Hand-over note: folding survey quadcopter with laser scanner

The customer builds survey instruments and sells them from a catalogue to surveying firms and quarry operators. They want a battery quadcopter that carries a laser scanner over spoil heaps and power lines. They plan 120 a year. It is a premium product: cost matters less than good data and a safe return.

**Flight**
- 0.9 hours of hover with the scanner aboard, on about 1.5 kW.
- 44.4 V nominal, because their users own chargers for it.
- 14 kg at take-off with the scanner.
- The mount must also take other instruments of up to 4 kg.
- If a battery fails in the air, the aircraft must still come down under control with the scanner.

**Data**
- The scanner must see at least 45 degrees to each side of straight down.
- Heading must come from the satellites, since a compass is useless beside power lines.

**Handling**
- One surveyor takes it out of the car, unfolds it and changes batteries and scanner in the field, without tools.
- Folded, without the scanner, it must go into the customer's transport case, 600 x 600 x 300 mm inside.
- On its legs it must stand no taller than 500 mm, so that gusts don't tip it, with at least 80 mm free under the scanner for stubble and stones.

**Environment**
- Building sites and fields, -10 to 40 °C, dust, and a shower on the way home.

The maker is a small-series aircraft and instrument workshop. It has no carbon laminate, in sheet or tube. A few fitters assemble everything by hand, so nothing may depend on a production line.

# The design

**Lift for most of an hour**

I start with the energy. 0.9 h at 1.5 kW is 1.35 kWh. Two 12-cell packs of 16 Ah hold 2 x 16 x 44.4 = 1,421 Wh. One large pack would be lighter in cases and plugs, but its failure would end the flight. With two in parallel, either one should carry a steady hover with the scanner: 1,500 / 44.4 = 34 A, under its 60 A fuse.

My parts tally comes to about 14.7 kg with the 2 kg scanner, or 16.7 kg with a 4 kg instrument. That is 36 N a rotor, or 41 N. I choose 760 mm propellers. At 36 N the ideal power is 36^1.5 / √(2 x 1.225 x 0.454) = 205 W each, about 820 W in all, so battery to air has to reach 55%. Propellers of 600 mm would shrink the aircraft, but ideal power rises as 760/600, by 27%, and the flight drops to about 43 minutes. With motors 1,150 mm apart on the diagonal, neighbours are 813 mm apart and the discs clear each other by about 50 mm.

I estimate 75 N and 2.6 N m for each rotor at full thrust. Hover torque is then 1.25 N m with the scanner and 1.4 N m with 4 kg. A direct-drive outrunner with a 78 x 10 mm stator, rated 1.5 N m and 3 N m at its peak, covers both without a reducer, but the margin at 4 kg is thin. Its two 6901 bearings take the 75 N of thrust: at the rear it pulls on a screwed retainer at the shaft's end, in front it presses the bell onto the inner ring.

**Arms that pass each other**

Satellite heading needs two antennas far apart under open sky. Masts on the body would be short and would have to fold. I hang the front rotors under their arms instead and put an antenna on top of each front motor mount, about 0.8 m apart with no blade above them. The rear rotors stand on top of their arms.

This decides the folding. Front arms swing back by 125 degrees, rear arms forward, and they cross beside the body. Front arm axes lie at 333 mm and rear ones at 261 mm. With upright hinge pins the front blades, 67 mm below their arms, would fold at 266 mm, straight into the rear tubes. I lean all the pins by 8 degrees: the front motors rise by about 46 mm as they fold, and the rear ones sink as far. The front pair folds first.

The front rotors also lean 8 degrees about their arms. That gives 36 x sin 8° x 0.575 = 2.9 N m of yaw each, against 1.25 N m of drag torque, so the mixer must yaw by the lean. Since it equals the pins' lean, both front tubes are the same part. The rear rotors lean 3 degrees, and their tubes are handed.

At full thrust an arm puts 75 x 0.365 = 27 N m on its hinge. Broad end faces take it. Bearing on an edge 16 mm from the middle, they pull pin and latch apart with 27.4 / 0.016 = 1.7 kN, half of it on the latch. The 3 mm lever pin in double shear then sees about 60 MPa. The lever's tooth is a self-locking wedge, and an M4 screw in its tail drives it home and blocks it for flight. Wings pressed on the screw's head let fingers turn it. Hinges and levers are milled from 7075.

Without carbon, the tubes are phenolic laminate or aluminium. At 26 x 1.5 mm a phenolic tube weighs 45 g and an aluminium one 89 g. I am over on mass, so I take phenolic, and pay in stiffness. With a modulus of 8 GPa the arm bends about 4 mm in a hover and 8 mm at full thrust. With some 0.6 kg at its tip it rings near 20 Hz, below the rotor's 36 Hz at hover. The autopilot has to be tuned round that.

**A box with packs on top and the scanner below**

The frame is two plates 28 mm apart, with the front hinge blocks between them and the rear ones under 42 mm risers, on an aluminium keel. The lower plate is 2 mm phenolic. The upper one is 1.9 mm aluminium, because it leads heat from radio and radar to the hinge bases. A single plate would have to take the arms' moment in bending; the pair takes it as about 1.1 kN in its own plane.

The packs drop four studs each into keyholes in a tray, slide 16 mm forward onto a floating plug, and latch. The studs are spaced so that a reversed pack finds no keyholes. Each catch sits in a well that drains at the nose, away from board and cells.

Below, four silicone isolators carry a cradle with a 60 degree dovetail. The scanner slides in, a sprung pawl drops in front of it, and two knobs clamp it. Should the rubber tear, two captive pins catch the cradle after 3 mm.

In the scanner, a four-sided mirror sweeps the beam across the flight path. The beam leaves it 21 mm above the case's outer face and up to 12 mm off centre. At 50 degrees it reaches 21 x tan 50° + 12 = 37 mm, inside the opening's 40 mm half width. On one side, though, it has to pass the bar of the fixed mirror that feeds it. That mirror and the range finder's window stand 31.5 mm off centre, so the beam's middle clears the bar by 2.9 mm at 45 degrees and by 1.2 mm at 50; at 30 mm it would be 1.8 and 0.2 mm. Range finder, inertial unit and computer hang from the aluminium lid, which sheds their heat, and dowels place the optics.

The legs are 16 x 1.5 mm aluminium tubes that fold on smaller copies of the arm hinge. A landing at twice the weight on two feet, with 4 kg aboard, gives 164 N a leg. Across a leg that leans 22 degrees this is 60 N at 239 mm from the socket's spigot, or 14.5 N m on 227 mm³: 64 MPa. That is high for phenolic, so these tubes are 6061-T6, which yields near 240 MPa and adds about 82 g.

**Making 120 a year**

Structural metal is milled, turned or laser-cut, with no tooling beyond jigs. Small intricate pieces such as catches, docks and antenna covers are sintered from PA12. I spend moulds only where smooth thin walls or repeated shapes need them: three body shells, pack case and base, scanner case, two hands of blade, and the foot. Printed shells would save three moulds, but large rough surfaces would need sealing and painting by hand. The shells get 2 mm walls and draft.

I buy cells with their heater film, stators, magnets, bearings, isolators, radio, radar, satellite receiver, range finder, inertial unit, cameras and optics.

Two supply leads and three twisted signal wires run inside each arm to a drive board in the motor mount, with the antenna's cable beside them in front. A grommet grips them in the hinge, and the slack for folding lies in a bow inside the body.

The fitters build up the lower plate with rails, front hinges and front leg brackets, then belly, cradle and boards. Upper plate, rear hinges and keel follow, then finished arms, shells, tray, legs, scanner, propellers and packs. A drive board is reached through four screws in the mount's lid or antenna cover. I haven't yet estimated the hours per aircraft, which decide whether a few fitters can build 120 a year.

**Against the brief**

- Endurance, 0.9 h: missed in the field, by about 8 minutes. It uses 95% of the charge and leaves almost no landing reserve. So the autopilot turns home by itself at 20%, which shortens the survey to 1,421 x 0.8 / 1,500 = 0.76 h, or 45 minutes. Should a pack fail just then, the other has 107 Wh above its last 5%, or 4 minutes at 1.5 kW, and 1 km at 8 m/s takes 2. For work further away the limit must be set higher. To hover 0.9 h above 20% would take 1,350 / 0.8 = 1,690 Wh, or 19 Ah a pack, if the extra cells weighed nothing. With their weight it takes about 25 Ah and 3 kg more of cells, since the power rises to 1,500 x (17.6/14.7)^1.5 = 1,970 W: does the customer accept 45 minutes? Whether the packs last that long, and 0.9 h when flown down to 5%, is still to be tested.
- Hover power, 1.5 kW: to be tested. Supply, 44.4 V: met, 12 cells x 3.7 V. A lead from the pack's socket to the users' chargers isn't in the model yet.
- Mass, 14 kg: missed by at least 0.7 kg on my estimate. Lighter packs would cost endurance: does the customer accept 14.7 kg, metal leg tubes included?
- Payload, 4 kg: to be tested. Full thrust is 300 N against 164 N of weight, but continuous torque has only about 6% in hand, and the resin on the windings may use that up: a coated motor must hold 1.4 N m in air of 40 °C without overheating before 4 kg flies. How far the isolators sag under that load, against the 3 mm to the captive pins, has to be worked out.
- One battery lost: to be tested. At the full 1.5 kW the other gives 34 A, but 39 A once its cells are down to 3.2 V. A 40 A fuse would leave nothing for gusts, so each pack has one of 60 A. With 4 kg it could be 34 x (16.7/14.7)^1.5 = 41 A, and on low cells 41 x 3.7 / 3.2 = 47 A, so I don't count on it for heavy instruments. Cells must pass a test at that before 4 kg flies, and boards, plugs and leads one at 60 A, which the fuse lets through, before first flight. On one pack the autopilot must also cap the drives: all four at their peak draw 4 x 27 = 108 A, which would blow the fuse.
- View, 45 degrees each side: to be tested. The mirror sweeps further, but on one side its facet ends 2.4 mm from the beam's middle at 45, so the range finder is ordered with a beam no wider than 4.5 mm. On the other side such a beam passes the mirror bar by 0.6 mm; with the bar 1.5 mm further in, anything over 3.6 mm wide would touch it.
- Heading from satellites: met in layout, accuracy to be tested.
- No tools: to be tested. Packs and scanner need none, and each arm's lock screw takes six turns of its wings, where a bare head would need a 3 mm key. Thumb and finger with 30 N on 16 mm of wing give 0.48 N m. If the screw's nylon patch takes half, the rest pushes with 0.24 / (0.2 x 0.004) = 300 N. Against the latch's 0.85 kN the tooth needs about 850 x (0.12 + 0.15) = 230 N, for its wedge and friction. Whether fingers drive it home in the field has to be tried.
- Transport case: I estimate 540 x 513 x 266 mm folded, with the blades turned to suit; to be tried on the first build.
- Height, 500 mm: met, 440 mm over the packs. Clearance, 80 mm: met, 94 mm under the lens ring.
- Rain, dust and cold: to be tested. The motors are open: water can reach the windings and the bearings. The bearings are therefore 6901-2RS, sealed and of the same size as the plain 6901, and the windings are coated in resin, at some cost in cooling. The rear motors drain onto their drive boards, which are varnished, all but their plugs: these still need sealing. A heater film warms the cells in the cold; how hot cells and drive boards get at 40 °C is still to be calculated.
- Cost: not costed. Nine moulds on 120 aircraft a year weigh heavily.

Before first flight I want a drop test of the legs, a vibration run of the arms, and a proof load on the lower plate. Its outer hinge screws stand 8.4 mm inside the edge toward which the arm pulls, a little over two screw diameters. At the very end of the hinge block, 4.5 mm further out, they would leave under 2 mm of laminate, and an arm could tear out. At each front corner one of them is still only 4.2 mm from the edge beside it, which runs along the pull. That leaves 1.9 mm of laminate next to the hole, and the proof load must show that it holds.

design.py (build123d, millimetres) builds the pieces and their assembly, and ends with product, the parts list, where each made piece names the folder of its shop programs. Its other words: bodies: what moves as one, the first standing still; joins: how the copies of a body hold; joints: a tree, each at 0 in the pose drawn; stops: copies that meet at the end of a range; springs: their two ends; order: each copy with the way it comes from, and how far; show: about six seconds of the product at work; carries: the load of its use; yearly: how many are made in a year; spec: the ratings, loads, sizes and flows of such a product; drives: what moves each axis; tools: tool points with their payload; balances: it walks, flies, swims or balances; harnesses: wires and cables with their ends, holds and runs, cut to length. Part 1 of 4:

FILE: design.py
"""Folding survey quadcopter with two top packs and a laser scanner. The nose points to -y."""

import functools
import math
from types import SimpleNamespace as Sizes

from build123d import *


# ---------------------------------------------------------------- layout
CORNERS = {"front left": (-1, -1), "front right": (1, -1), "rear left": (-1, 1), "rear right": (1, 1)}
MOTOR_XY = 1150 / 2 / math.sqrt(2)
ARM_SWEEP = 40  # from the x axis
FRONT_Z, REAR_Z = 333, 261  # arm axes
FRONT_CANT, REAR_CANT = 8, 3  # rotors lean about their arms; the front pair's lean outweighs its drag torque, and the mixer yaws by it
FOLD_LEAN = FRONT_CANT  # front arms rise and rear arms sink as they fold, so that they pass
FRONT_PARK, REAR_PARK = 90, 83  # blades from their arms
HINGE_TO_MOTOR = 365
BOND = 0.1  # glue line of the tubes

# ---------------------------------------------------------------- frame
PLATE_T, ROOF_T = 2, 1.9
ROOT_X, ROOT_W, ROOT_H = (-73, -45), 34, 28  # the block of a hinge base that lies between the plates
ROOT_HOLES = [(x, y) for x in (-69, -53.5) for y in (-13, 13)]  # the outer ones lie 8.4 inside the plates' edge, so that no arm tears out
ROOT_BORE, LINER_BORE, LINER_L = 20, 18, 38  # an XT60 plug passes the liner
FLOOR_Z, CEILING_Z = FRONT_Z - ROOT_H / 2, FRONT_Z + ROOT_H / 2
UNDER_Z, ROOF_Z = FLOOR_Z - PLATE_T, CEILING_Z + ROOF_T
RISER_H = UNDER_Z - REAR_Z - ROOT_H / 2
KEEL_T = 3.04
KEEL_Z = REAR_Z - ROOT_H / 2 - KEEL_T
FRAME_PLAN = [(69, -146, 6), (81.5, -156, 4), (105, -128, 4), (105, 128, 4), (81.5, 156, 4)]
RAIL_X, RAIL_W, RAIL_L = 102, 6, 220
RAIL_HOLES = (-102, -34, 34, 102)
TRAY_POSTS = [*[(x, y) for x in (-88, 88) for y in (-58, 20, 88)], (0, -52), (0, 150)]
NOSE_POSTS = [(-20, -138), (20, -138)]
BELLY_POSTS, BELLY_POST_L = [(-82, 72), (82, 72)], 45
FRONT_TIES, REAR_TIES, PACK_TIES, COAX_TIES = ([(-x, y), (x, y)] for x, y in ((64, -18), (36, 108.5), (42, -18), (6, -89)))

# ---------------------------------------------------------------- shells
WALL, DRAFT = 2, math.tan(math.radians(0.75))
INSIDE_R, BOSS_R = WALL / 2, WALL / 4  # between moulded walls, and at the root of a boss
HULL_HALF, NOSE_Y, TAIL_Y = 110, -161, 162
SEAM_Z, SEAM_LOW_Z = 328, 258
BELLY_Z, SLOPE_Y, BELLY_END_Y = 310, -100, 108
DECK_Z, HEAD_Y, HEAD_DECK_Z = 353, -90, 380
HOOD_JOINT = [(-170, 391), (-80, 380.5)]  # y, z
HOOD_TONGUE = [(41, 356.5, 18), (62, 384, 20), (90, 396), (90, 420)]
HOOD_CROWN = [(386, 0, 0), (391, 2.5, 0.8), (395, 8, 2.5), (398.5, 18, 6), (401, 34, 13)]  # z, drawn in at the sides, in front
HOOD_SCREWS, HOOD_SEAT_Z = [(x, y) for x in (-72, 72) for y in (-130, -104)], 390
LENS_Z, LENS_D = 330, 12
GATE_HOLE = 12  # where a sprue is drilled out
BAY_PLAN = [(39, -112, 6), (39, -69, 4), (61, -69, 6), (61, -42, 10), (32, 46, 10)]  # recess for the payload mount

# ---------------------------------------------------------------- folding joints
# x runs along the tube from the parting face, the pivot lies toward +y, the latch toward -y.
ARM = Sizes(half=15, high=16, corner=7, pivot=20, eye=7, pin=6, knuckle=7.4, fork=9.05, blend=2.5, shoulder=13, stop=152.5, ramp=20.5,
            lever=(-13, -18), lever_pin=3, lug=3, lug_half=4.5, back=3.5, tail=-38, catch=6, tooth=4.5, bite=2.5, wedge=0.12, take_up=0.9,
            play=0, opens=10, spring_x=-24, spring_d=6.5, spring_seats=(2.5, 2), keeper=23, keeper_half=5.5, keeper_m=2.5, keeper_holes=(14.5, 19.5))
LEG = Sizes(half=10.5, high=11, corner=4, pivot=14, eye=4.5, pin=4, knuckle=4.5, fork=5.15, blend=1.7, shoulder=9.5, stop=135, ramp=17,
            lever=(-6, -13), lever_pin=2.5, lug=2.5, lug_half=2.5, back=2.5, tail=-18, catch=5, tooth=3.5, bite=1.6, wedge=0.03, take_up=0,
            play=0.05, opens=24, spring_x=-13, spring_d=4, spring_seats=(7, 1), keeper=22, keeper_half=4.5, keeper_m=2, keeper_holes=(12.6, 18))
ARM_FOLD, FRONT_LEG_FOLD, REAR_LEG_FOLD = 125, 88, 100
ARM_LEVER_FACE = [(11, 5.5), (-2.5, 5.5, 1.7), (-4, 9, 1.7), (-17, 9, 2), (-22, 7.5, 5), (ARM.tail, 7.5, 7)]
LEG_LEVER_FACE = [(9, 6), (LEG.tail, 6, 2)]
BUSH_FLANGE, WAVE_T, FORK_FLARE = 1, 0.5, 0.6
ARM_WIRE, LEG_WIRE = 0.8, 0.6  # of the latch springs
LOCK_X, LOCK_L, LOCK_TURNS, HEEL_X = -32.5, 12, 6, -28.5  # the screw in an arm lever's tail
KEEPER_PEG = Sizes(x=5, d=6, high=1.2)
TUBE_D, TUBE_WALL = 26, 1.5
SOCKET_L, COLLAR_L, COLLAR_D, SPIGOT_L, SOCKET_BORE = 23, 8, 31, 45, 20
SPIGOT_D = TUBE_D - 2 * (TUBE_WALL + BOND)
GROMMET_X, GROMMET_L, GROMMET_SEAT = 22, 8, 21
ROOT_RIVET_X, LEAD_IN = (45, 65), 0.6
TUBE_ROLL = FOLD_LEAN + REAR_CANT  # between the rivets at the two ends of a rear tube

# ---------------------------------------------------------------- legs
LEG_SPLAY, LEG_RAKE, LEG_TOE = 19, 11.5, 6
PAD_H = 14
FRONT_SEAT, REAR_SEAT = (63, 98, UNDER_Z - PAD_H), (95, 124, KEEL_Z)
PAD_X, PAD_Y = (-15, 22), 25
BRACKET_L = 30
BRACKET_HOLES = [(1.5, -4.5), (1.5, 6)]  # outward in x and y
STAY_X, STAY_FOOT = (24, 33), 5
LEG_D, LEG_WALL, LEG_SPIGOT_L = 16, 1.5, 30
LEG_SPIGOT_D = LEG_D - 2 * (LEG_WALL + BOND)
FOOT_H, FOOT_SOLE, FOOT_D, FOOT_TOP_D, FOOT_EDGE = 27, 7, 28, 20, 2.5

# ---------------------------------------------------------------- arm ends: x outward, z toward the motor
MOUNT_HALF, MOUNT_X, MOUNT_Z, MOUNT_FLOOR = 27, (-48, 44), (-15, 16), 13
MOUNT_EDGE, SLEEVE_D, SLEEVE_L = 4, 29, 40
RIVET_X, RIVET_HOLE = (-62, -78), 2.55  # for 2.4 mm blind rivets, ISO 15977
LID_SCREWS, LID_T = [(x, y) for x in (-41, 31) for y in (-21, 21)], 1.52
MOTOR_SCREWS = [(20, 0), (0, 20), (-20, 0), (0, -20)]
PHASE_X, PHASE_PITCH = 30, 6
SUPPLY_PADS, PHASE_PADS = [(-27.5, -3.9), (-27.5, 3.9)], [(PHASE_X, k * PHASE_PITCH) for k in (-1, 0, 1)]
DRIVE_Z, DRIVE_SCREWS = 10, [(x, y) for x in (-29, 22) for y in (-18.5, 18.5)]
BRIDGE_X, BRIDGE_PITCH = 13.5, 12  # the three pairs of transistors
POD_D, POD_TOP_D, POD_Z, POD_SHELF = 53, 50.5, (26, 44, 60), 33
TUBE_L = HINGE_TO_MOTOR - SOCKET_L - COLLAR_L + MOUNT_X[0]

# ---------------------------------------------------------------- motors: z from the mount's face
MOTOR_D, MOTOR_H, BASE_D, BASE_H = 86, 28, 83, 9.5
SHAFT_D, BEARING_D, BEARING_W = 12, 24, 6  # 6901
BEARING_Z, SPACER_L = (4, 15), 5
SHAFT_END_Z = BEARING_Z[0] + 0.5  # short of the retainer, which bears on the inner ring alone
JOURNAL_R, BELL_SEAT_R, BEARING_SEAT_R = SHAFT_D / 2 - 0.005, SHAFT_D / 2 - 0.025, BEARING_D / 2 - 0.005
STATOR_BORE, STATOR_D, STATOR_Z, SLOTS = 47, 78, (11, 21), 36
AIR_GAP, MAGNET_T, POLES = 0.4, 2, 42
YOKE_BORE = STATOR_D + 2 * (AIR_GAP + MAGNET_T)
BOSS_D, BOSS_Z, PILOT_D = 32, 32, 15
BASE_OUTSIDE = [(BASE_D / 2, 0), (BASE_D / 2, BASE_H), (24.5, BASE_H), (24.5, STATOR_Z[0]), (STATOR_BORE / 2 - 0.03, STATOR_Z[0]),
                (STATOR_BORE / 2 - 0.03, 22), (23, 22.5)]
BASE_INSIDE = [(12.4, 0), (BEARING_SEAT_R, 0.4), (BEARING_SEAT_R, BEARING_Z[1] + BEARING_W), (10.5, BEARING_Z[1] + BEARING_W), (10.5, 22.5)]
BELL_OUTSIDE = [(7.7, 21), (7.7, 23.2), (BOSS_D / 2, 23.2), (BOSS_D / 2, 25), (YOKE_BORE / 2 - 0.03, 25), (YOKE_BORE / 2 - 0.03, 26.8),
                (MOTOR_D / 2, 26.8), (MOTOR_D / 2, 27.6), (MOTOR_D / 2 - 0.4, MOTOR_H), (BOSS_D / 2, MOTOR_H), (BOSS_D / 2, BOSS_Z)]
BELL_INSIDE = [(BELL_SEAT_R, 21), (BELL_SEAT_R, BOSS_Z - 0.5), (SHAFT_D / 2 + 0.5, BOSS_Z)]

# ---------------------------------------------------------------- propellers: z from the underside of the yoke
PROP_D, BLADE_PIVOT = 760, 38
HUB_SCREWS = [(11.5 * math.cos(math.radians(a)), 11.5 * math.sin(math.radians(a))) for a in range(45, 360, 90)]
EXTENSION_L, YOKE_T, HUB_GAP, HUB_CAP_T, HUB_BLOCK_D = 10, 4.5, 10.2, 1.52, 30
BLADE_EYE_D, BLADE_EYE_T, BLADE_SLEEVE_D = 19, 7.5, 10  # a ring round a wide sleeve
BLADE_WAVE = Sizes(d=16, bore=10.2, t=0.2, high=0.8, waves=3)  # wave washer for a 10 mm shaft, 1.23 high when free
BLADE_EDGE = 0.9  # blunt edges
# from the pivot; leading edge y, z; trailing edge y, z; thickness; camber; edges, where they are fuller
BLADE_ROOT = [(2, 9, 0, -9, 0, 4.4, 0, 3), (14, 11, 0.7, -11, -0.7, 4.4, 0, 2.9), (36, 15, 5.5, -21, -6, 4.4, 1, 1.7), (58, 20, 7.5, -36, -14, 4.4, 2.2)]
BLADE_SPAN = [BLADE_ROOT[-1], (112, 20, 5, -35, -12, 4.2, 2.4), (170, 16.5, 3.2, -32, -8.5, 3.7, 2), (255, 10, 0.5, -26, -6.2, 2.9, 1.4),
              (PROP_D / 2 - BLADE_PIVOT, 2, -2.4, -20, -5, 1.9, 0.7)]
BLADE_STEPS = [0, 0.1, 0.22, 0.38, 0.58, 0.79, 1]  # spline parameters along the chord
BLADE_FOLD = {"front": (-124.2, 126.7), "rear": (-108.6, 129.9)}  # backward, forward
BLADE_STOW, FRONT_STOW, REAR_STOW = 92, 30, 20  # blades and rotors while the arms fold

# ---------------------------------------------------------------- packs: x from the pack's middle
PACK_X, PACK_HALF, PACK_TAIL = 61, 47, 158
PACK_Z, PACK_TOP = DECK_Z + PLATE_T, 436
PACK_SLOPE = [(-101, 409), (-62, PACK_TOP)]  # y, z
PADDLE = (24, 19)  # half width, length
PACK_STUDS, PACK_TRAVEL = [(s * x, y) for s in (-1, 1) for x, y in ((22, -22), (14, 94))], 16  # a pack turned round finds no keyholes
STUD_D, STUD_WAY, KEYHOLE_D, KEYHOLE_MOUTH = 8.5, 9.7, 9.2, 12
GUIDE_X, GUIDE_Y, GUIDE_L, GUIDE_PEGS = PACK_HALF + 0.4, 50, 80, [(3, -30), (3, 30)]
PACK_BOARD_Z, PACK_BOARD_SCREWS, CARRIER_SCREWS = 362, [(-19, -75), (19, -75)], [(-36, -50), (36, -50)]
CELL, CELL_Y, CELL_Z = (84, 186, 5.8), -34, 361
KEYPAD_Y, KEYPAD_LEAD, CELL_PADS = -42, (-20, -45), [(14.5, -66.5), (-35, -60)]
PLUG_HALF, PLUG_Z, PLUG_FLOAT, PLUG_FLANGE_Y = 13, (358, 366), 0.6, (-103, -100)
SNOUT, SNOUT_Y = (11, 3), -101.8  # half width and half height of the pack's socket; its tip
POWER_PINS, DATA_PINS = ([(x, -81), (-x, -81)] for x in (8, 1.3))
CATCH_PIVOT, CATCH_OPENS, CATCH_SPRING_Z, CATCH_PIN_L = (-56, 372), 4, 400, 20
CATCH_SEAT, WELL_WALL = 1, 1.6
DOCK_Y, DOCK_SCREWS = (-108, -94), [(-21, -101), (21, -101)]

# ---------------------------------------------------------------- avionics
BOARD_T, BOARD_LIFT, DAMPER_H = 1.6, 8, 10
POWER_AT, POWER_SIZE, POWER_HOLES = (0, 82), (152, 60), [(s * x, y) for s in (-1, 1) for x, y in ((15, -25), (71, -3), (50, 25))]
ARM_OUTLET_X, SIGNAL_OFFSET, PACK_INLET_X = (62, 36), 14, 32
FLIGHT_AT, FLIGHT_SIZE, FLIGHT_HOLES = (0, -17), (56, 54), [(x, y) for x in (-24, 24) for y in (-23, 23)]
RECEIVER_Y, RADIO_Y, RADAR_Y, CAMERA_Y = -92, -114, -142, -139
UNIT_SCREWS = {"receiver": [(-15, RECEIVER_Y - 17), (15, RECEIVER_Y + 17)], "camera": [(-6, CAMERA_Y), (6, CAMERA_Y)],
               "radio": [(-13, RADIO_Y - 9), (13, RADIO_Y + 9)], "radar": [(-10, RADAR_Y), (10, RADAR_Y)]}
AERIAL_AT = (94, -109)
PACK_VOLTS, PACK_AMPS, DRIVE_AMPS = 44.4, 34, 16
LINK_PINS = ["+5V", "+5V", "+12V", "GND", "GND", "THROTTLE1", "THROTTLE2", "THROTTLE3", "THROTTLE4", "TELEM", "VSENSE", "ISENSE", "PPS", "NMEA", "GND"]
PAYLOAD_PINS = ["PAYLOAD", "PAYLOAD", "PPS", "NMEA", "GND", "GND"]
BALANCE_PINS = [*(f"CELL{n}" for n in range(13)), "NTC", "GND"]
KEYPAD_PINS = ["KEY", "LED1", "LED2", "LED3", "LED4", "GND"]

# ---------------------------------------------------------------- payload
ISOLATOR_H, FRAME_T = 20, 8
V_FRAME_Y, HANGER_Y = -53, 16
ISOLATORS = [(-42, V_FRAME_Y), (42, V_FRAME_Y), (-20, HANGER_Y), (20, HANGER_Y)]
CRADLE_Z = UNDER_Z - ISOLATOR_H - PLATE_T
CAPTIVE_PINS, CAPTIVE_L = [(-32, -30), (32, -30)], 25
CRADLE_SCREWS = [(x, y) for y in (V_FRAME_Y, HANGER_Y) for x in (-6, 6)]
RECEIVER_HALF, RECEIVER_YS, RECEIVER_Z = 30.5, (-62, 30), (247, 269)
DOVETAIL_NECK, DOVETAIL_Z, DOVETAIL_ANGLE, SHOE_TOP = 21, 254, 60, 261
KNOB_Y, KNOB_Z, KNOB_STUD_L, KNOB_THREAD = -40, 258, 20, 8
KEY_RIB_X, KEY_RIB_Z = 11, 258.5  # keeps a scanner out that is turned round
MOUTH_LEAD, RELIEF_D, RELIEF_L = 1.5, 4.5, 8
PAWL_X, PAWL_Z, PAWL_T, PAWL_OPENS = -13, 265, 1.9, -90
PAWL_POST_X, PAWL_POST_D = 7, 2.5  # takes the pawl's spring
PAWL_STOP = (-5, 5)  # from the pivot; this pin lies on the receiver at both ends of the swing
PAWL_COIL = Sizes(wire=0.9, r=2.7, turns=11, pitch=1, low=3.5, hook=(-2.1, 7.15))  # hooked over the lug, clear of the shoe's way
PAYLOAD_LEAD_Y = 35
SCANNER_HALF, SCANNER_Y, SCANNER_Z = 50, (-90, 74), (98, 231)
SCANNER_TOP, SCANNER_CEILING, SCANNER_WALL, FRONT_RECESS = 245, 239, 2.5, 1.2
CHIN = [(-89, 143), (-32, SCANNER_Z[0])]  # y, z of the sloping face
WINDOW_TAPE_T = 0.5
SHOE_SCREWS = [(x, y) for x in (-14, 14) for y in (-53, 10)]
CASE_SCREW_Y, CASE_SCREW_Z = (-60, 44), 227
MIRROR_Z, MIRROR_Y, BULKHEAD_Y = 158, (-73, -59), (-34, -28)
# The beam comes down at BEAM_X and is turned onto the prism's lower facet; 4.5 wide, it then clears the fold mirror's bar at 45 degrees
BEAM_X, BEAM_Z = -31.5, MIRROR_Z - 12
FOLD_SCREWS = [(BEAM_X - 9.5, BEAM_Z - 2), (BEAM_X - 4, BEAM_Z - 6.5)]  # x, z
FOLD_DOWELS = [(BEAM_X - 10, BEAM_Z + 3), (BEAM_X + 0.5, BEAM_Z - 7)]
FOLD_GLASS, OPTICS_DOWEL = (20, 14, 2), 2.5
DOWEL_DEPTH, DOWEL_SLOT = 4.5, (OPTICS_DOWEL + 1, OPTICS_DOWEL + 0.02)  # length and width of the seat for a pair's second dowel
MAPPING_LENS = (11, 8)
MAPPING_SCREWS, MIRROR_MOTOR_SCREWS = (-22, 20), (-9, 9)
SCANNER_UNITS = {"finder": (-82, -38, 186), "inertial": (-24, 12, 201), "computer": (36, 66, 186)}  # from y, to y, underside
SCANNER_UNIT_X = (-40, 20)
HUNG_SCREWS = [(x, y) for y in (-68, -44, sum(BULKHEAD_Y) / 2, -6, 51) for x in (-26, 12)]
HUNG_DOWELS = [(x, y) for y in (-56, sum(BULKHEAD_Y) / 2, 2) for x in (-31, 17)]
DATA_PORT, DATA_PORT_D = (-10, 205), 16  # x, z in the scanner's back

# ---------------------------------------------------------------- features
PX, NX, PY, NY, UP, DOWN = (1, 0, 0), (-1, 0, 0), (0, 1, 0), (0, -1, 0), (0, 0, 1), (0, 0, -1)
CUT, KEEP = Mode.SUBTRACT, Mode.INTERSECT
PITCH = {2: 0.4, 2.5: 0.45, 3: 0.5, 4: 0.7, 5: 0.8}
CLEAR = {2: 2.2, 2.5: 2.8, 3: 3.4, 4: 4.5}
COUNTERBORE = {2: 4.4, 2.5: 5.3}


def outline(points):
    """A face through the corners (x, y) or (x, y, radius)."""
    corners, edges = [], []
    for k, p in enumerate(points):
        here, r = Vector(*p[:2]), p[2] if len(p) > 2 else 0
        a, b = ((Vector(*q[:2]) - here).normalized() for q in (points[k - 1], points[(k + 1) % len(points)]))
        half = math.radians(a.get_angle(b)) / 2
        reach = r / math.tan(half)
        corners.append([here + a * reach, here + (a + b).normalized() * (r / math.sin(half) - r), here + b * reach] if r else [here])
    for this, following in zip(corners, corners[1:] + corners[:1]):
        if len(this) > 1:
            edges.append(Edge.make_three_point_arc(*this))
        if (following[0] - this[-1]).length > 1e-6:
            edges.append(Edge.make_line(this[-1], following[0]))
    return Face(Wire(edges))


def both(half):
    """The outline that is symmetric about x = 0."""
    return outline(half + [(-p[0], *p[1:]) for p in half[::-1] if p[0]])


def oblong(xs, ys, r=0):
    return outline([(xs[0], ys[0], r), (xs[1], ys[0], r), (xs[1], ys[1], r), (xs[0], ys[1], r)])


def about(middle, half):
    return middle - half, middle + half


def pad(face, span, plane=Plane.XY, mode=Mode.ADD):
    """Extrudes a sketch between two offsets of a plane."""
    extrude(plane.offset(span[0]) * face, amount=span[1] - span[0], dir=plane.z_dir, mode=mode)


def block(xs, ys, zs, r=0, mode=Mode.ADD):
    pad(oblong(xs, ys, r), zs, mode=mode)


def rod(at, along, d, length, mode=Mode.ADD, to=None):
    """A cylinder, or a cone that ends at the diameter `to`."""
    plane = Plane(at, z_dir=along)
    add(Solid.make_cone(d / 2, to / 2, length, plane) if to else Solid.make_cylinder(d / 2, length, plane), mode=mode)


def hole(at, along, d, depth):
    rod(at, along, d, depth, CUT)


def tapped(at, along, m, depth):
    """A blind metric thread, with its tap drill two pitches deeper."""
    hole(at, along, m, depth)
    hole(at, along, m - PITCH[m], depth + 2 * PITCH[m])


def countersunk(at, along, m, depth):
    """The seat of an ISO 10642 screw."""
    hole(at, along, CLEAR[m], depth)
    rod(at, along, 2.24 * m, 0.62 * m, CUT, to=m)


def turned(outside, inside=None, mode=Mode.ADD):
    """Revolves the profile between two lists of (radius, z), both rising in z."""
    inside = inside or [(0, outside[0][1]), (0, outside[-1][1])]
    revolve(Plane.XZ * outline(outside + inside[::-1]), Axis.Z, mode=mode)


def tapered(first, second, mode=Mode.ADD):
    """A drafted body between two like sketches."""
    add(Solid.make_loft([first.outer_wire(), second.outer_wire()], ruled=True), mode=mode)


def creases(body, least=20):
    """The edges at which two faces meet at more than this angle."""
    normals = {}
    for face in body.faces():
        for edge in face.edges():
            normals.setdefault(edge, []).append(face.normal_at(edge @ 0.5))
    return ShapeList(edge for edge, pair in normals.items() if pair[0].get_angle(pair[-1]) > least)


def ring(outer, bore, length):
    with BuildPart() as part:
        turned([(outer / 2, 0), (outer / 2, length)], [(bore / 2, 0), (bore / 2, length)])
    return part.part


# ---------------------------------------------------------------- frames of the joints
def spot(frame, *point):
    return tuple((frame * Pos(*point)).position)


def way(frame, direction):
    return tuple(Vector(spot(frame, *direction)) - frame.position)


def facing(at, direction):
    return Plane(at, z_dir=direction).location


def arm_frame(sx, sy):
    """On the arm's axis at the motor: x outward, z up."""
    heading = sy * (90 - sx * (90 - ARM_SWEEP))
    return Pos(sx * MOTOR_XY, sy * MOTOR_XY, FRONT_Z if sy < 0 else REAR_Z) * Rot(0, 0, heading)


def leg_seat(sx, sy):
    x, y, z = FRONT_SEAT if sy < 0 else REAR_SEAT
    return Vector(sx * x, sy * y, z)


def leg_frame(sx, sy):
    down = Vector(sx * math.tan(math.radians(LEG_SPLAY)), sy * math.tan(math.radians(LEG_RAKE)), -1).normalized()
    plane = Plane(leg_seat(sx, sy) + down * BRACKET_L, x_dir=down, z_dir=down.cross(Vector(0, -sy, 0)))
    return plane.location * Rot(sx * sy * LEG_TOE, 0, 0)


def bracket_holes(sx, sy):
    return [leg_seat(sx, sy) + Vector(sx * x, sy * y) for x, y in BRACKET_HOLES]


def leg_tube_length(seat):
    """So that the edge of the foot stands on the floor."""
    lean = math.atan(math.hypot(math.tan(math.radians(LEG_SPLAY)), math.tan(math.radians(LEG_RAKE))))
    flat = FOOT_D / 2 - FOOT_EDGE / math.tan(math.atan2(FOOT_H, (FOOT_D - FOOT_TOP_D) / 2) / 2)
    sole = flat * math.sin(lean) + FOOT_EDGE * (1 - math.cos(lean))
    return round((seat[2] - sole) / math.cos(lean) - BRACKET_L - SOCKET_L - FOOT_SOLE, 1)


SIGNS = list(CORNERS.values())
ROOTS = [arm_frame(sx, sy) * Pos(-HINGE_TO_MOTOR, 0, 0) for sx, sy in SIGNS]
HINGES = [root * Rot(sx * FOLD_LEAN + 180 * (sx == sy), 0, 0) for root, (sx, sy) in zip(ROOTS, SIGNS)]
TIPS = [arm_frame(sx, sy) * Rot(180 + sx * FRONT_CANT if sy < 0 else -sx * REAR_CANT, 0, 0) for sx, sy in SIGNS]
PODS = [tip * Rot(180, 0, 0) for tip in TIPS[:2]]
MOTORS = [tip * Pos(0, 0, MOUNT_Z[1]) for tip in TIPS]
ROTORS = [motor * Rot(0, 0, sx * (FRONT_PARK if sy < 0 else REAR_PARK)) for motor, (sx, sy) in zip(MOTORS, SIGNS)]
HUBS = [rotor * Pos(0, 0, BOSS_Z + EXTENSION_L * (sy < 0)) for rotor, (sx, sy) in zip(ROTORS, SIGNS)]
BLADE_PINS = [hub * Rot(0, 0, a) * Pos(BLADE_PIVOT, 0, YOKE_T) for hub in HUBS for a in (0, 180)]
BLADES = [pin * Pos(0, 0, 1 + BLADE_EYE_T / 2) * Rot(180 * (k < 4), 0, 0) for k, pin in enumerate(BLADE_PINS)]
LEGS = [leg_frame(sx, sy) for sx, sy in SIGNS]
LEG_TUBE_L = [leg_tube_length(FRONT_SEAT if sy < 0 else REAR_SEAT) for sx, sy in SIGNS]
PACKS = [Pos(-PACK_X, 0, 0), Pos(PACK_X, 0, 0)]
ROOT_SCREWS = [[spot(root, x, y, 0)[:2] for x, y in ROOT_HOLES] for root in ROOTS]
KEEL_SCREWS = [p for screws in ROOT_SCREWS[2:] for p in sorted(screws, key=lambda p: p[1])[2:]]
KEYHOLES = [spot(pack, x, y + PACK_TRAVEL / 2, 0)[:2] for pack in PACKS for x, y in PACK_STUDS]
GUIDES = [pack * Pos(0, GUIDE_Y, PACK_Z) * Rot(0, 0, a) * Pos(GUIDE_X, 0, 0) for pack in PACKS for a in (0, 180)]
GUIDE_HOLES = [spot(guide, x, y, 0)[:2] for guide in GUIDES for x, y in GUIDE_PEGS]
STAYS = [Pos(sx * FRONT_SEAT[0], sum(p.Y for p in bracket_holes(sx, -1)) / 2, FLOOR_Z) * Rot(0, 0, 90 - 90 * sx) for sx in (-1, 1)]
STAY_SCREWS = [spot(stay, sum(STAY_X) / 2, 0, 0)[:2] for stay in STAYS]
RAIL_SCREWS = [(x, y) for x in (-RAIL_X, RAIL_X) for y in RAIL_HOLES]
POWER_POSTS, FLIGHT_POSTS = ([(at[0] + x, at[1] + y) for x, y in holes] for at, holes in ((POWER_AT, POWER_HOLES), (FLIGHT_AT, FLIGHT_HOLES)))
BOARD_POSTS = POWER_POSTS + FLIGHT_POSTS
CHIN_PLANE = Plane((0, *CHIN[0]), x_dir=NX, z_dir=(0, CHIN[1][1] - CHIN[0][1], CHIN[0][0] - CHIN[1][0]))
PADDLE_PLANE = Plane((0, *PACK_SLOPE[1]), x_dir=PX, z_dir=(0, PACK_SLOPE[0][1] - PACK_TOP, PACK_SLOPE[1][0] - PACK_SLOPE[0][0]))


# ---------------------------------------------------------------- frame
def plate_holes(points, d, t=PLATE_T):
    add([Solid.make_cylinder(d / 2, t, Plane((p[0], p[1], 0))) for p in map(tuple, points)], mode=CUT)


def make_lower_plate():
    with BuildPart() as plate:
        pad(both(FRAME_PLAN), (0, PLATE_T))
        windows = [((-56, 56), (63, 101)), ((-54, -9), (116, 148)), ((9, 54), (116, 148)), ((-9, 9), about(PAYLOAD_LEAD_Y, 8)),
                   ((-78, -34), (0, 44)), ((34, 78), (0, 44)), ((-15, 15), (-36, 2))]
        for xs, ys in windows:
            block(xs, ys, (0, PLATE_T), 7, CUT)
        plate_holes([*sum(ROOT_SCREWS, []), *ISOLATORS, *bracket_holes(-1, -1), *bracket_holes(1, -1)], CLEAR[4])
        plate_holes(RAIL_SCREWS + TRAY_POSTS + NOSE_POSTS + BELLY_POSTS + BOARD_POSTS + CAPTIVE_PINS, CLEAR[3])
        plate_holes(UNIT_SCREWS["receiver"] + UNIT_SCREWS["camera"], CLEAR[3])
    return plate.part


def make_upper_plate():
    """Of aluminium: it leads the heat of radio and radar to the hinge bases, which stand in the rotors' wash."""
    with BuildPart() as plate:
        pad(both(FRAME_PLAN), (0, ROOF_T))
        windows = [((-78, 78), (-44, 66)), ((-58, 58), (80, 142)), ((-78, 78), (-88, -60)), ((-57, -24), (-139, -111)), ((24, 57), (-139, -111))]
        for xs, ys in windows:
            block(xs, ys, (0, ROOF_T), 8, CUT)
        plate_holes(sum(ROOT_SCREWS, STAY_SCREWS), CLEAR[4])
        plate_holes([p for p in BOARD_POSTS if abs(p[0]) > 60], 7)  # for the driver
        plate_holes(RAIL_SCREWS + TRAY_POSTS + NOSE_POSTS + UNIT_SCREWS["radio"] + UNIT_SCREWS["radar"], CLEAR[3])
        plate_holes([spot(pack, x, y, 0) for pack in PACKS for x, y in DOCK_SCREWS], CLEAR[3])
    return plate.part


def make_keel():
    """Ties the rear hinges together, carries the rear legs and closes the tail."""
    with BuildPart() as keel:
        pad(both([(HULL_HALF, BELLY_END_Y + 1, 3), (HULL_HALF, 130, 12), (83, TAIL_Y, 12)]), (0, KEEL_T))
        plate_holes(KEEL_SCREWS, CLEAR[4], KEEL_T)
        for p in bracket_holes(-1, 1) + bracket_holes(1, 1):
            countersunk((p.X, p.Y, KEEL_T), DOWN, 4, KEEL_T)
        block((-52, 52), (116, 155), (1.2, KEEL_T), 8, CUT)
    return keel.part


def make_side_rail():
    with BuildPart() as rail:
        block(about(0, RAIL_W / 2), about(0, RAIL_L / 2), (0, ROOT_H))
        for a, b in zip(RAIL_HOLES, RAIL_HOLES[1:]):
            for ys in ((a + 5, (a + b) / 2 - 2), ((a + b) / 2 + 2, b - 5)):
                pad(oblong(ys, (3, ROOT_H - 3), 7), about(0, RAIL_W), Plane.YZ, CUT)
        for y in RAIL_HOLES:
            tapped((0, y, 0), UP, 3, 7.5)
            tapped((0, y, ROOT_H), DOWN, 3, 7.5)
    return rail.part


def corner_post(height):
    with BuildPart() as post:
        block(ROOT_X, about(0, ROOT_W / 2), (0, height), 4)
        room = [(-57.5, -14.5, 3.5), (-57.5, -9, 1), (-47.5, -9, 4.2), (-47.5, 9, 4.2), (-57.5, 9, 1), (-57.5, 14.5, 3.5),
                (-65, 14.5, 3.5), (-65, 9, 1), (-70.5, 9, 4.2), (-70.5, -9, 4.2), (-65, -9, 1), (-65, -14.5, 3.5)]
        pad(outline(room), (0, height), mode=CUT)
        plate_holes(ROOT_HOLES, CLEAR[4], height)
    return post.part


def make_riser():
    return corner_post(RISER_H)


def make_corner_block():
    return corner_post(ROOT_H)


def make_tray():
    """The packs' studs drop into its countersunk keyholes and slide forward under it."""
    ear = about(GUIDE_Y, GUIDE_L / 2 + 2)
    with BuildPart() as tray:
        with BuildSketch():
            add(both([(107, -84, 6), (107, ear[0] - 12, 6), (115.5, ear[0], 6), (115.5, ear[1], 6), (107, ear[1] + 12, 6), (107, 129, 12), (82, 159, 12)]))
            with Locations(*KEYHOLES):
                SlotOverall(PACK_TRAVEL + 5, 5.3, rotation=90, mode=CUT)
                with Locations((0, PACK_TRAVEL / 2)):
                    Circle(KEYHOLE_D / 2, mode=CUT)
            with Locations(*[(x, y) for x in (-PACK_X, PACK_X) for y in (-56, 18, 64)]):
                RectangleRounded(30, 40, 8, mode=CUT)
            with Locations((0, -14), (0, 117)):
                RectangleRounded(44, 50, 8, mode=CUT)
        extrude(amount=PLATE_T, dir=UP)
        for x, y in KEYHOLES:
            rod((x, y + PACK_TRAVEL / 2, PLATE_T), DOWN, KEYHOLE_MOUTH, (KEYHOLE_MOUTH - KEYHOLE_D) / 2, CUT, to=KEYHOLE_D)
        for x, y in TRAY_POSTS:
            countersunk((x, y, PLATE_T), DOWN, 3, PLATE_T)
        plate_holes(GUIDE_HOLES, 3.1)
    return tray.part


def make_pack_guide():
    """Its flared side leads a pack's studs to the keyholes from 3.5 aside"""
    with BuildPart() as guide:
        pad(outline([(0, 0), (6, 0), (6, 12, 1), (3.5, 12, 1), (0, 5, 3)]), about(0, GUIDE_L / 2), Plane.XZ)
        for x, y in GUIDE_PEGS:
            rod((x, y, 0), DOWN, 3, PLATE_T - 0.2)
    return guide.part


# ---------------------------------------------------------------- shells
def hull_section(z, inset, side):
    """The plan at height z; the walls lean in from the seam, which falls toward the tail."""
    a, b = (inset + side * DRAFT * (z - seam) for seam in (SEAM_Z, SEAM_LOW_Z))
    plan = [(0, NOSE_Y + a, 500), (HULL_HALF - a, NOSE_Y + 8 + a, 40 - a), (HULL_HALF - b, 130 - 0.36 * b, 12 - b), (83 - 0.47 * b, TAIL_Y - b, 12 - b)]
    return Pos(0, 0, z) * both(plan)


def shoulder(k, inset, side):
    """The fairing round a hinge base; its room runs on past the open end."""
    def section(x, lean):
        t = (-21 - x) / 49
        w, top = 21 + 6 * t - inset, 21 + 2 * t - inset
        if side < 0:
            half = [(w - 1.2, -21.5 - 2.5 * t + inset, 6 - inset), (w + 0.7, 5)]
        else:
            half = [(w + 0.8, -22), (w - 1.2, top, 6 - inset)]
        return ROOTS[k] * Pos(x, 0, 0) * Rot(0, -side * lean, 0) * (Plane.YZ * both(half))
    tapered(section(-15 if inset else -21, 3 if inset else 1.5), section(-70 + inset, -3))


def lever_gap(k, side):
    """Room for the latch lever in the side of a fairing."""
    sx, sy = SIGNS[k]
    profile = [(-43, -25 * side), (-12, -25 * side), (-14, 15.5 * side), (-41, 15.5 * side, 4)]
    return Solid.extrude(ROOTS[k] * Pos(0, sx * sy * 10, 0) * (Plane.XZ * outline(profile)), Vector(way(ROOTS[k], (0, sx * sy * 22, 0))))


@functools.cache
def below_seam(lift=0.0):
    with BuildPart() as zone:
        line = [(-220, SEAM_Z), (SLOPE_Y, SEAM_Z), (BELLY_END_Y + 0.3, SEAM_LOW_Z), (BELLY_END_Y + 1.3, KEEL_Z + KEEL_T), (220, KEEL_Z + KEEL_T)]
        pad(outline([(y, z + lift) for y, z in line] + [(220, 180), (-220, 180)]), (-190, 190), Plane.YZ)
        brow = [(17, SEAM_Z - 2), (0, LENS_Z + 16.5, 10)]  # the seam arches over the lens
        pad(Pos(0, 2 * lift) * both(brow), (150, 220), Plane.XZ)
    return zone.part


@functools.cache
def tongue_zone(lift=0.0):
    with BuildPart() as zone:
        pad(Pos(0, lift) * both(HOOD_TONGUE), (130, 200), Plane.XZ)
        pad(outline([(-200, 340), (-139, 340), (-134, 430), (-200, 430)]), (-120, 120), Plane.YZ, KEEP)
    return zone.part


@functools.cache
def hood_zone(lift=0.0):
    with BuildPart() as zone:
        (y0, z0), (y1, z1) = HOOD_JOINT
        pad(outline([(-200, z0 + lift), (y0, z0 + lift), (y1, z1 + lift), (-50, z1 + lift), (-50, 450), (-200, 450)]), (-160, 160), Plane.YZ)
        add(tongue_zone(lift))
    return zone.part


@functools.cache
def upper_body(inset):
    i = inset
    with BuildPart() as body:
        tapered(hull_section(236, i, 1), hull_section(398, i, 1))
        top = HEAD_DECK_Z - i if i else 396
        back = [(HEAD_Y - i, DECK_Z - i, INSIDE_R + i), (HEAD_Y - i - DRAFT * (top - DECK_Z), top, 1.5 * INSIDE_R)]
        pad(outline([(-180, 230), (180, 230), (180, DECK_Z - i), *back, (-180, top)]), (-130, 130), Plane.YZ, KEEP)
        if i == WALL:
            fillet(body.edges(Select.NEW), INSIDE_R)
        for k in range(4):
            shoulder(k, i, 1)
    return body.part


def dock_window(x):
    return Plane.XZ * oblong(about(x, PLUG_HALF + 2), (PACK_Z + 1, HEAD_DECK_Z - 3), 2)


def hood_towers(inset):
    foot = HEAD_DECK_Z - 0.5
    return [Solid.make_cone(5.8 - inset, 5.4 - inset, HOOD_SEAT_Z - foot, Plane((x, y, foot - inset))) for x, y in HOOD_SCREWS]


def upper_shell_moulding():
    with BuildPart() as shell:
        add(upper_body(0))
        add(upper_body(WALL), mode=CUT)
        rim = [[(0, NOSE_Y + i, 500), (HULL_HALF - i, NOSE_Y + 8 + i, 40 - i), (HULL_HALF - i - 0.2, HEAD_Y - i, 2)] for i in (2.8, 2.5)]
        with BuildPart(mode=CUT) as well:
            tapered(Pos(0, 0, HEAD_DECK_Z) * both(rim[0]), Pos(0, 0, 398) * both(rim[1]))
            fillet(well.faces().sort_by(Axis.Z)[0].edges(), INSIDE_R)
        add(hood_zone(), mode=CUT)
        add(below_seam(0.2), mode=CUT)
        add([lever_gap(k, 1) for k in range(4)], mode=CUT)
        fillet([edge for edge in creases(shell.part) if edge.length > 2 * WALL and edge.is_interior], INSIDE_R)  # roots of the fairings
        with BuildSketch(Plane.XY.offset(ROOF_Z)):
            with Locations(*TRAY_POSTS):
                Circle(3.5)
        extrude(amount=DECK_Z - ROOF_Z - 1)
        fillet(shell.edges(Select.NEW), BOSS_R)
        with BuildSketch(Plane.XY.offset(ROOF_Z)):
            for points, d in ((TRAY_POSTS, 3.6), (ROOT_SCREWS[2] + ROOT_SCREWS[3], 7.8)):
                with Locations(*points):
                    Circle(d / 2)
            with Locations(*KEYHOLES):
                SlotCenterToCenter(PACK_TRAVEL, STUD_WAY, rotation=90)
        extrude(amount=8, mode=CUT)
        add(hood_towers(0))
        fillet(shell.edges(Select.NEW), INSIDE_R)
        add(hood_towers(WALL), mode=CUT)
        with BuildSketch(Plane.XY.offset(HOOD_SEAT_Z)):
            with Locations(*HOOD_SCREWS):
                Circle(1.7)
        extrude(amount=-WALL, mode=CUT)
        for x in (-PACK_X, PACK_X):
            extrude(Pos(0, HEAD_Y + 1, 0) * dock_window(x), amount=5, dir=NY, mode=CUT)
    return shell.part


def make_upper_shell():
    with BuildPart() as shell:
        add(upper_shell_moulding())
        hole((0, 0, DECK_Z), DOWN, GATE_HOLE, WALL)
    return shell.part


@functools.cache
def hood_body(inset):
    def plan(z, side, front):
        a = inset + DRAFT * (min(z, HOOD_CROWN[0][0]) - SEAM_Z)
        x, drop = HULL_HALF - a - side, inset * max(z - HOOD_CROWN[0][0], 0) / 15
        half = [(0, NOSE_Y + a + front, 500), (x, NOSE_Y + 8 + a + front, 40 - a - side / 2), (x, HEAD_Y + 0.3 - a - front / 3, 3 - inset)]
        return (Pos(0, 0, z - drop) * both(half)).outer_wire()
    with BuildPart() as body:
        add(Solid.make_loft([plan(350 - inset, 0, 0), plan(*HOOD_CROWN[0])], ruled=True))
        add(Solid.make_loft([plan(*row) for row in HOOD_CROWN]))
        pad(both([(12 + inset / 2, 398.7 - inset), (22 + inset / 2, 406 - inset)]), (80, 170), Plane.XZ, CUT)  # channel along the crown
    return body.part


def make_hood():
    with BuildPart() as bosses:
        for x, y in HOOD_SCREWS:
            rod((x, y, HOOD_SEAT_Z), UP, 5.8, 10, to=6.1)
    with BuildPart() as hood:
        add(hood_body(0))
        add(hood_body(WALL), mode=CUT)
        add(hood_zone(0.25), mode=KEEP)
        add(bosses.part)
        for x, y in HOOD_SCREWS:
            rod((x, y, HOOD_SEAT_Z), UP, 2.4, 8.5, CUT, to=2.2)
    return hood.part


BELLY_SEATS = [(*p, UNDER_Z) for p in NOSE_POSTS] + [(*p, UNDER_Z - BELLY_POST_L) for p in BELLY_POSTS]


@functools.cache
def belly_body(inset):
    i = inset
    with BuildPart() as body:
        tapered(hull_section(236, i, -1), hull_section(352, i, -1))
        floor = [(-172 + i, 327 + i / 2), (-153 + i / 2, BELLY_Z + i, 8 - i), (SLOPE_Y, BELLY_Z + i, 30), (104 - i / 2, 252 + i, 4 - i),
                 (BELLY_END_Y - i, 255 + i / 2, 0.75 * i), (BELLY_END_Y + 2 - i, 350 + i), (-172 + i, 350 + i)]
        pad(outline(floor), (-130, 130), Plane.YZ, KEEP)
        if i == WALL:
            fillet(body.edges(Select.NEW).filter_by_position(Axis.Z, 0, SEAM_Z), INSIDE_R)
        for k in range(2):
            shoulder(k, i, -1)
        bay = [both([(x + g, y + g * (1 if y > -60 else -1), r + g * (-1 if r < 5 else 1)) for x, y, r in BAY_PLAN]) for g in (i + 1, i)]
        with BuildPart(mode=CUT) as recess:
            tapered(Pos(0, 0, 255) * bay[0], Pos(0, 0, BELLY_Z + 0.6 + i) * bay[1])
            fillet(recess.faces().sort_by(Axis.Z)[-1].edges(), INSIDE_R + i)
        if i == WALL:
            fillet(body.edges(Select.NEW), INSIDE_R)
        for x, y, z in BELLY_SEATS:  # screw wells
            rod((x, y, z - WALL + i), DOWN, 7.5 + 2 * i, 20, CUT, to=8.5 + 2 * i)
            if i == WALL:
                fillet(body.edges(Select.NEW), INSIDE_R)
    return body.part


def belly_zone():
    """Under the seam, and round the payload recess."""
    with BuildPart() as zone:
        add(below_seam())
        block((-70, 70), (-120, 60), (250, UNDER_Z))
    return zone.part


def belly_moulding():
    with BuildPart() as belly:
        add(belly_body(0))
        add(belly_body(WALL), mode=CUT)
        add(belly_zone(), mode=KEEP)
        for k, sx in enumerate((-1, 1)):
            add(lever_gap(k, -1), mode=CUT)
            xs = sorted(sx * (FRONT_SEAT[0] + x) for x in (PAD_X[0] - 0.5, PAD_X[1] + 0.5))
            block(xs, about(-FRONT_SEAT[1], PAD_Y + 0.5), (295, UNDER_Z), 5.5, CUT)
        for x, y, z in BELLY_SEATS:
            hole((x, y, z), DOWN, 3.6, WALL)
        for points, d in ((ISOLATORS, 18), (CAPTIVE_PINS, 8)):
            for x, y in points:
                hole((x, y, BELLY_Z), UP, d, 4)
    return belly.part


def make_belly():
    with BuildPart() as belly:
        add(belly_moulding())
        hole((0, PAYLOAD_LEAD_Y, BELLY_Z), UP, GATE_HOLE, 4)
        hole((0, NOSE_Y - 1, LENS_Z), PY, LENS_D, 6)
    return belly.part


WINDOW_PROFILE = [(LENS_D / 2 - 0.3, -3), (LENS_D / 2 - 0.08, -2.7), (LENS_D / 2 - 0.08, 0), (7.2, 0), (7.2, 0.8), (6.4, 1.5)]


def make_camera_window():
    with BuildPart() as window:
        turned(WINDOW_PROFILE)
    return window.part


# ---------------------------------------------------------------- folding joints
def hinge_plan(h, stop, length):
    """One half of a hinge seen along its pin: body, stop shoulder and eye. The fixed half has a negative length."""
    s = math.copysign(1, length)
    x, y = h.shoulder * math.cos(math.radians(stop)), h.pivot + h.shoulder * math.sin(math.radians(stop))
    with BuildSketch() as plan:
        corners = [(0, -h.half), (0, h.pivot), (x, y), (x + 3 * s, y, 2), (s * h.ramp, h.half, 3), (length, h.half), (length, -h.half)]
        add(outline(corners[::-int(s)]))
        with Locations(Pos(0, h.pivot) * Rot(0, 0, -90 + 45 * s)):
            Circle(h.eye)
        fillet([v for v in plan.vertices() if abs(math.hypot(v.X, v.Y - h.pivot) - h.eye) < 0.01], h.blend)
    return plan.sketch.face()


def hinge_half(h, stop, length):
    pad(hinge_plan(h, stop, length), about(0, h.high))
    pad(outline([(-h.half, -h.high, h.corner), (40, -h.high), (40, h.high), (-h.half, h.high, h.corner)]), (-60, 60), Plane.YZ, KEEP)


def fixed_half(h, length):
    """Fork, latch lug and spring seat. The fork's mouth is flared, and squeezes the wave washers as they are pushed in."""
    hinge_half(h, h.stop, -length)
    clear, mouth = h.eye + h.blend, h.pivot + h.eye
    half = [(h.pivot - clear - 3, h.fork, 2.5), (mouth - 3 * FORK_FLARE, h.fork), (mouth + 3 * FORK_FLARE, h.fork + 2 * FORK_FLARE), (50, h.fork + 2 * FORK_FLARE)]
    pad(outline([(p[0], -p[1], *p[2:]) for p in half] + half[::-1]), (-clear, clear), Plane.YZ, CUT)
    x, y = h.lever
    lug = [(x - h.lug, 1 - h.half), (x - h.lug, y - h.lug, h.lug), (x / 4, y - h.lug), (x / 4, 1 - h.half)]
    pad(outline(lug), about(0, h.lug_half))
    hole((x, y, -h.high), UP, h.lever_pin + 0.03, 2 * h.high)
    hole((0, h.pivot, -h.high), UP, h.pin - 0.02, 2 * h.high)
    hole((h.spring_x, -h.half, 0), PY, h.spring_d + 0.4, h.spring_seats[0])


def moving_half(h, fold):
    """Knuckle and keeper seat."""
    hinge_half(h, h.stop - fold, SOCKET_L)
    for along in (UP, DOWN):
        hole((0, h.pivot, along[2] * h.knuckle), along, 2 * (h.eye + h.blend + 0.1), h.high)
    for x in h.keeper_holes:
        hole((x, -h.half, 0), PY, h.keeper_m, h.half)


def hinge_base(roll):
    with BuildPart() as base:
        fixed_half(ARM, -ROOT_X[1])
        turn = Rot(roll, 0, 0)
        pad(oblong(ROOT_X, about(0, ROOT_W / 2)), about(0, ROOT_H / 2), Plane(turn))
        pad(oblong((ROOT_X[0] + 4, ROOT_X[1] - 5), (-8, 8), 5), about(0, ROOT_H), Plane(turn), CUT)
        for zs in ((-ROOT_H, -ROOT_H / 2), (ROOT_H / 2, ROOT_H)):
            pad(oblong((ROOT_X[1], ARM.tail), about(0, ROOT_W)), zs, Plane(turn), CUT)
        pad(oblong((-10.5, 11.5), (-12.5, 12.5), 6), (ARM.tail + 2, 0), Plane.YZ, CUT)  # cable way
        hole((ROOT_X[0], 0, 0), PX, ROOT_BORE, 40)
        for x, y in ROOT_HOLES:
            for along in (UP, DOWN):
                tapped(spot(turn, x, y, -along[2] * ROOT_H / 2), way(turn, along), 4, 9.5)
    return base.part


def make_left_hinge_base():
    return hinge_base(FOLD_LEAN)


def make_right_hinge_base():
    return hinge_base(-FOLD_LEAN)


def spigot(start, d, length):
    """Glued into a tube"""
    rod((start, 0, 0), PX, d, length - LEAD_IN)
    rod((start + length - LEAD_IN, 0, 0), PX, d, LEAD_IN, to=d - 2 * LEAD_IN)


def make_arm_socket():
    with BuildPart() as socket:
        moving_half(ARM, ARM_FOLD)
        rod((SOCKET_L, 0, 0), PX, COLLAR_D - 1.4, COLLAR_L)
        spigot(SOCKET_L + COLLAR_L, SPIGOT_D, SPIGOT_L)
        hole((0, 0, 0), PX, SOCKET_BORE, SOCKET_L + COLLAR_L + SPIGOT_L)
        hole((0, 0, 0), PX, GROMMET_SEAT, GROMMET_X + GROMMET_L)
        rod((0, 0, 0), PX, GROMMET_SEAT + 2 * LEAD_IN, LEAD_IN, CUT, to=GROMMET_SEAT)
        hole((0, ARM.pivot, -ARM.high), UP, 8, 2 * ARM.high)  # H7 for the flanged bushes
        for along in (UP, DOWN):
            rod((0, ARM.pivot, -along[2] * ARM.knuckle), along, 8.8, 0.4, CUT, to=8)
        hole((KEEPER_PEG.x, -ARM.half, 0), PY, KEEPER_PEG.d, KEEPER_PEG.high + 0.3)
        for x in ROOT_RIVET_X:
            hole((x, 0, -TUBE_D), UP, RIVET_HOLE, 2 * TUBE_D)
    return socket.part


def leg_bracket(sx):
    """Its top is cut to the leg's splay and rake. The front piece also fits the opposite rear corner."""
    inward = leg_frame(sx, -1).inverse()
    with BuildPart() as bracket:
        fixed_half(LEG, BRACKET_L + 8)
        pad(oblong((-40, 40), (-40, 40)), (0, 30), Plane(inward * Pos(leg_seat(sx, -1))), CUT)
        for p in bracket_holes(sx, -1):
            tapped(spot(inward, *p), way(inward, DOWN), 4, 10.2)
    return bracket.part


def make_leg_bracket_a():
    return leg_bracket(-1)


def make_leg_bracket_b():
    return leg_bracket(1)

def leg_socket(fold):
    with BuildPart() as socket:
        moving_half(LEG, fold)
        for zs in ((-LEG.high, -8.5), (8.5, LEG.high)):
            block((LEG.ramp - 1, SOCKET_L), (-20, 20), zs, mode=CUT)
        spigot(SOCKET_L, LEG_SPIGOT_D, LEG_SPIGOT_L)
        hole((0, 0, 0), PX, 9, SOCKET_L + LEG_SPIGOT_L)
        hole((0, LEG.pivot, -LEG.high), UP, LEG.pin + 0.07, 2 * LEG.high)
    return socket.part


def make_front_leg_socket():
    return leg_socket(FRONT_LEG_FOLD)


def make_rear_leg_socket():
    return leg_socket(REAR_LEG_FOLD)


def catch_face(h):
    """Top and root of the keeper's flank. It leans past the tooth's arc by less than the angle of friction, and wedges the joint shut."""
    top = h.lever[1] - h.lug
    lean = (h.lug - h.bite / 2) / (h.catch - h.lever[0]) + h.wedge
    return (h.catch - lean * h.bite, top), (h.catch, top + h.bite)


def lever_inside(h):
    """The lever stands off lug and keeper, so that its tooth can follow the flank down."""
    return h.lever[1] - h.lug - 0.1 - h.take_up


def lever(h, face, ear=0):
    """An arm's lever has a heel with a lock screw: done up against the hinge base, it drives the tooth home and blocks the tail."""
    (x, y), (top, root) = h.lever, catch_face(h)
    inner, cheek = lever_inside(h), h.lug - 0.2
    outer, nose = inner - h.back, h.catch + h.tooth
    flank = root[0] + (top[0] - root[0]) * (root[1] - inner) / h.bite
    with BuildPart() as part:
        side = [(h.tail, inner), (h.tail, outer), (nose, outer, 2), (nose, root[1] - 1.2), (nose - 2, root[1]), (root[0] + h.play, root[1]),
                (flank + h.play, inner), (x + cheek, inner), (x + cheek, y + cheek, cheek), (x - cheek, y + cheek, cheek), (x - cheek, inner)]
        pad(outline(side), (-15, 15))
        if ear:
            swing = math.radians(h.opens)
            heel = y - ((x - h.tail) * math.sin(swing) - h.lug) / math.cos(swing)
            block((h.tail, HEEL_X), (inner, heel), (-15, 15))
        plain = [(p[0], -p[1], *p[2:]) for p in face[::-1]]
        eared = face[:3] + [(-15.5, 9, 2), (-21, 14, 3.5), (-27, 7.5, 2), face[-1]] if ear else face
        pad(outline([(p[0], (ear or 1) * p[1], *p[2:]) for p in eared + plain]), (0, 40), Plane.XZ, KEEP)
        block(about(x, h.lug), (inner, 0), about(0, h.lug_half + 0.1), mode=CUT)
        hole((x, y, -15), UP, h.lever_pin - 0.02, 30)
        hole((h.spring_x, inner, 0), NY, h.spring_d + 0.4, h.spring_seats[1])
        if ear:
            hole((LOCK_X, outer, 0), PY, 4, LOCK_L)
    return part.part


def make_arm_lever_a():
    return lever(ARM, ARM_LEVER_FACE, -1)


def make_arm_lever_b():
    return lever(ARM, ARM_LEVER_FACE, 1)


def make_arm_lock_wing():
    """Pressed on the lock screw's knurled head, so that fingers turn it; a key still passes through."""
    with BuildPart() as wing:
        turned([(5, 0), (5, 8)])
        block((-8, 8), (-2, 2), (1, 8), 1.5)
        hole((0, 0, 0), UP, CAP_HEAD[4] - 0.02, 4)
        hole((0, 0, 4), UP, 4, 4)
    return wing.part


def make_leg_lever():
    return lever(LEG, LEG_LEVER_FACE)


def keeper(h, end_radius, peg=None):
    top, root = catch_face(h)
    end, floor, bore = h.catch + h.tooth + 0.5, root[1] + 0.3 + h.take_up, COUNTERBORE[h.keeper_m]
    foot = root[0] + (root[0] - top[0]) * (floor - root[1]) / h.bite
    with BuildPart() as part:
        side = [(0.5, -h.half), (0.5, root[1] + 0.2), (top[0] - 1.5, top[1]), top, (foot, floor), (end, floor),
                (end, top[1]), (h.keeper, top[1]), (h.keeper, -h.half)]
        pad(outline(side), about(0, h.keeper_half))
        plan = [(0, -h.keeper_half), (h.keeper, -h.keeper_half, end_radius), (h.keeper, h.keeper_half, end_radius), (0, h.keeper_half)]
        pad(outline(plan), (0, 40), Plane.XZ, KEEP)
        for x in h.keeper_holes:
            hole((x, top[1], 0), PY, CLEAR[h.keeper_m], 10)
            hole((x, top[1], 0), PY, bore, h.keeper_m)
        if h.keeper_holes[1] - h.keeper_holes[0] < bore:  # both heads lie in one slot
            block(h.keeper_holes, (top[1], top[1] + h.keeper_m), about(0, bore / 2), mode=CUT)
        if peg:  # places the flank, and takes the tooth's pull
            rod((peg.x, -h.half, 0), PY, peg.d - 0.02, peg.high)
    return part.part


def make_arm_keeper():
    return keeper(ARM, 1.5, KEEPER_PEG)


def make_leg_keeper():
    return keeper(LEG, 4)


def spring_length(h):
    return -lever_inside(h) - h.half + sum(h.spring_seats)


def make_arm_spring():
    return ring(ARM.spring_d, ARM.spring_d - 2 * ARM_WIRE, spring_length(ARM))


def make_leg_spring():
    return ring(LEG.spring_d, LEG.spring_d - 2 * LEG_WIRE, spring_length(LEG))


# ---------------------------------------------------------------- legs
def make_leg_pad():
    """Lowers a front bracket through the belly; turned round, it fits the other side."""
    with BuildPart() as part:
        block(PAD_X, about(0, PAD_Y), (0, PAD_H), 5)
        for ys in ((-PAD_Y + 1.5, -10.5), (10.5, PAD_Y - 1.5)):
            block((PAD_X[0] + 1.5, PAD_X[1] - 1.5), ys, (1.5, PAD_H), 3.5, CUT)
        for xs in ((PAD_X[0] + 1.5, -3.5), (6.5, PAD_X[1] - 1.5)):
            block(xs, (-8.5, 8.5), (3, PAD_H), 3.5, CUT)
        for y in (-1, 1):
            hole((BRACKET_HOLES[0][0], y * (BRACKET_HOLES[1][1] - BRACKET_HOLES[0][1]) / 2, 0), UP, 5.8, PAD_H)
            block((PAD_X[1] - 8, PAD_X[1]), about(y * PAD_Y, 10.5), (PAD_H - 2.6, PAD_H), mode=CUT)  # clears a hinge screw
    return part.part


def make_leg_stay():
    """Takes a front leg's bending moment into both frame plates"""
    (x, y0), (_, y1) = BRACKET_HOLES
    with BuildPart() as stay:
        side = [(-3, 0), (STAY_X[1], 0), (STAY_X[1], ROOT_H), (STAY_X[0], ROOT_H), (STAY_X[0], STAY_FOOT, 6), (-3, STAY_FOOT)]
        pad(outline(side), (-10, 10), Plane.XZ)
        plate_holes([(x, y) for y in about(0, (y1 - y0) / 2)], CLEAR[4], STAY_FOOT)
        tapped((sum(STAY_X) / 2, 0, ROOT_H), DOWN, 4, 9.5)
    return stay.part


def make_front_leg_tube():
    return ring(LEG_D, LEG_D - 2 * LEG_WALL, LEG_TUBE_L[0])


def make_rear_leg_tube():
    return ring(LEG_D, LEG_D - 2 * LEG_WALL, LEG_TUBE_L[2])


def make_foot():
    with BuildPart() as foot:
        turned([(FOOT_D / 2, 0, FOOT_EDGE), (FOOT_TOP_D / 2, FOOT_H, 1)],
               [(0, 0), (0, FOOT_SOLE), (LEG_D / 2 - 0.4, FOOT_SOLE), (LEG_D / 2 - 0.4, FOOT_H - 1.2), (LEG_D / 2 + 0.4, FOOT_H)])
    return foot.part


# ---------------------------------------------------------------- arms
def tube_rivets(roll):
    """Where each cross hole enters the tube, and its way. The rivets at both ends set the rotor's lean."""
    across = Vector(way(Rot(roll, 0, 0), UP))
    return ([((x, -TUBE_D / 2, 0), PY) for x in RIVET_X]
            + [(tuple(Vector(x - HINGE_TO_MOTOR, 0, 0) - across * TUBE_D / 2), tuple(across)) for x in ROOT_RIVET_X])
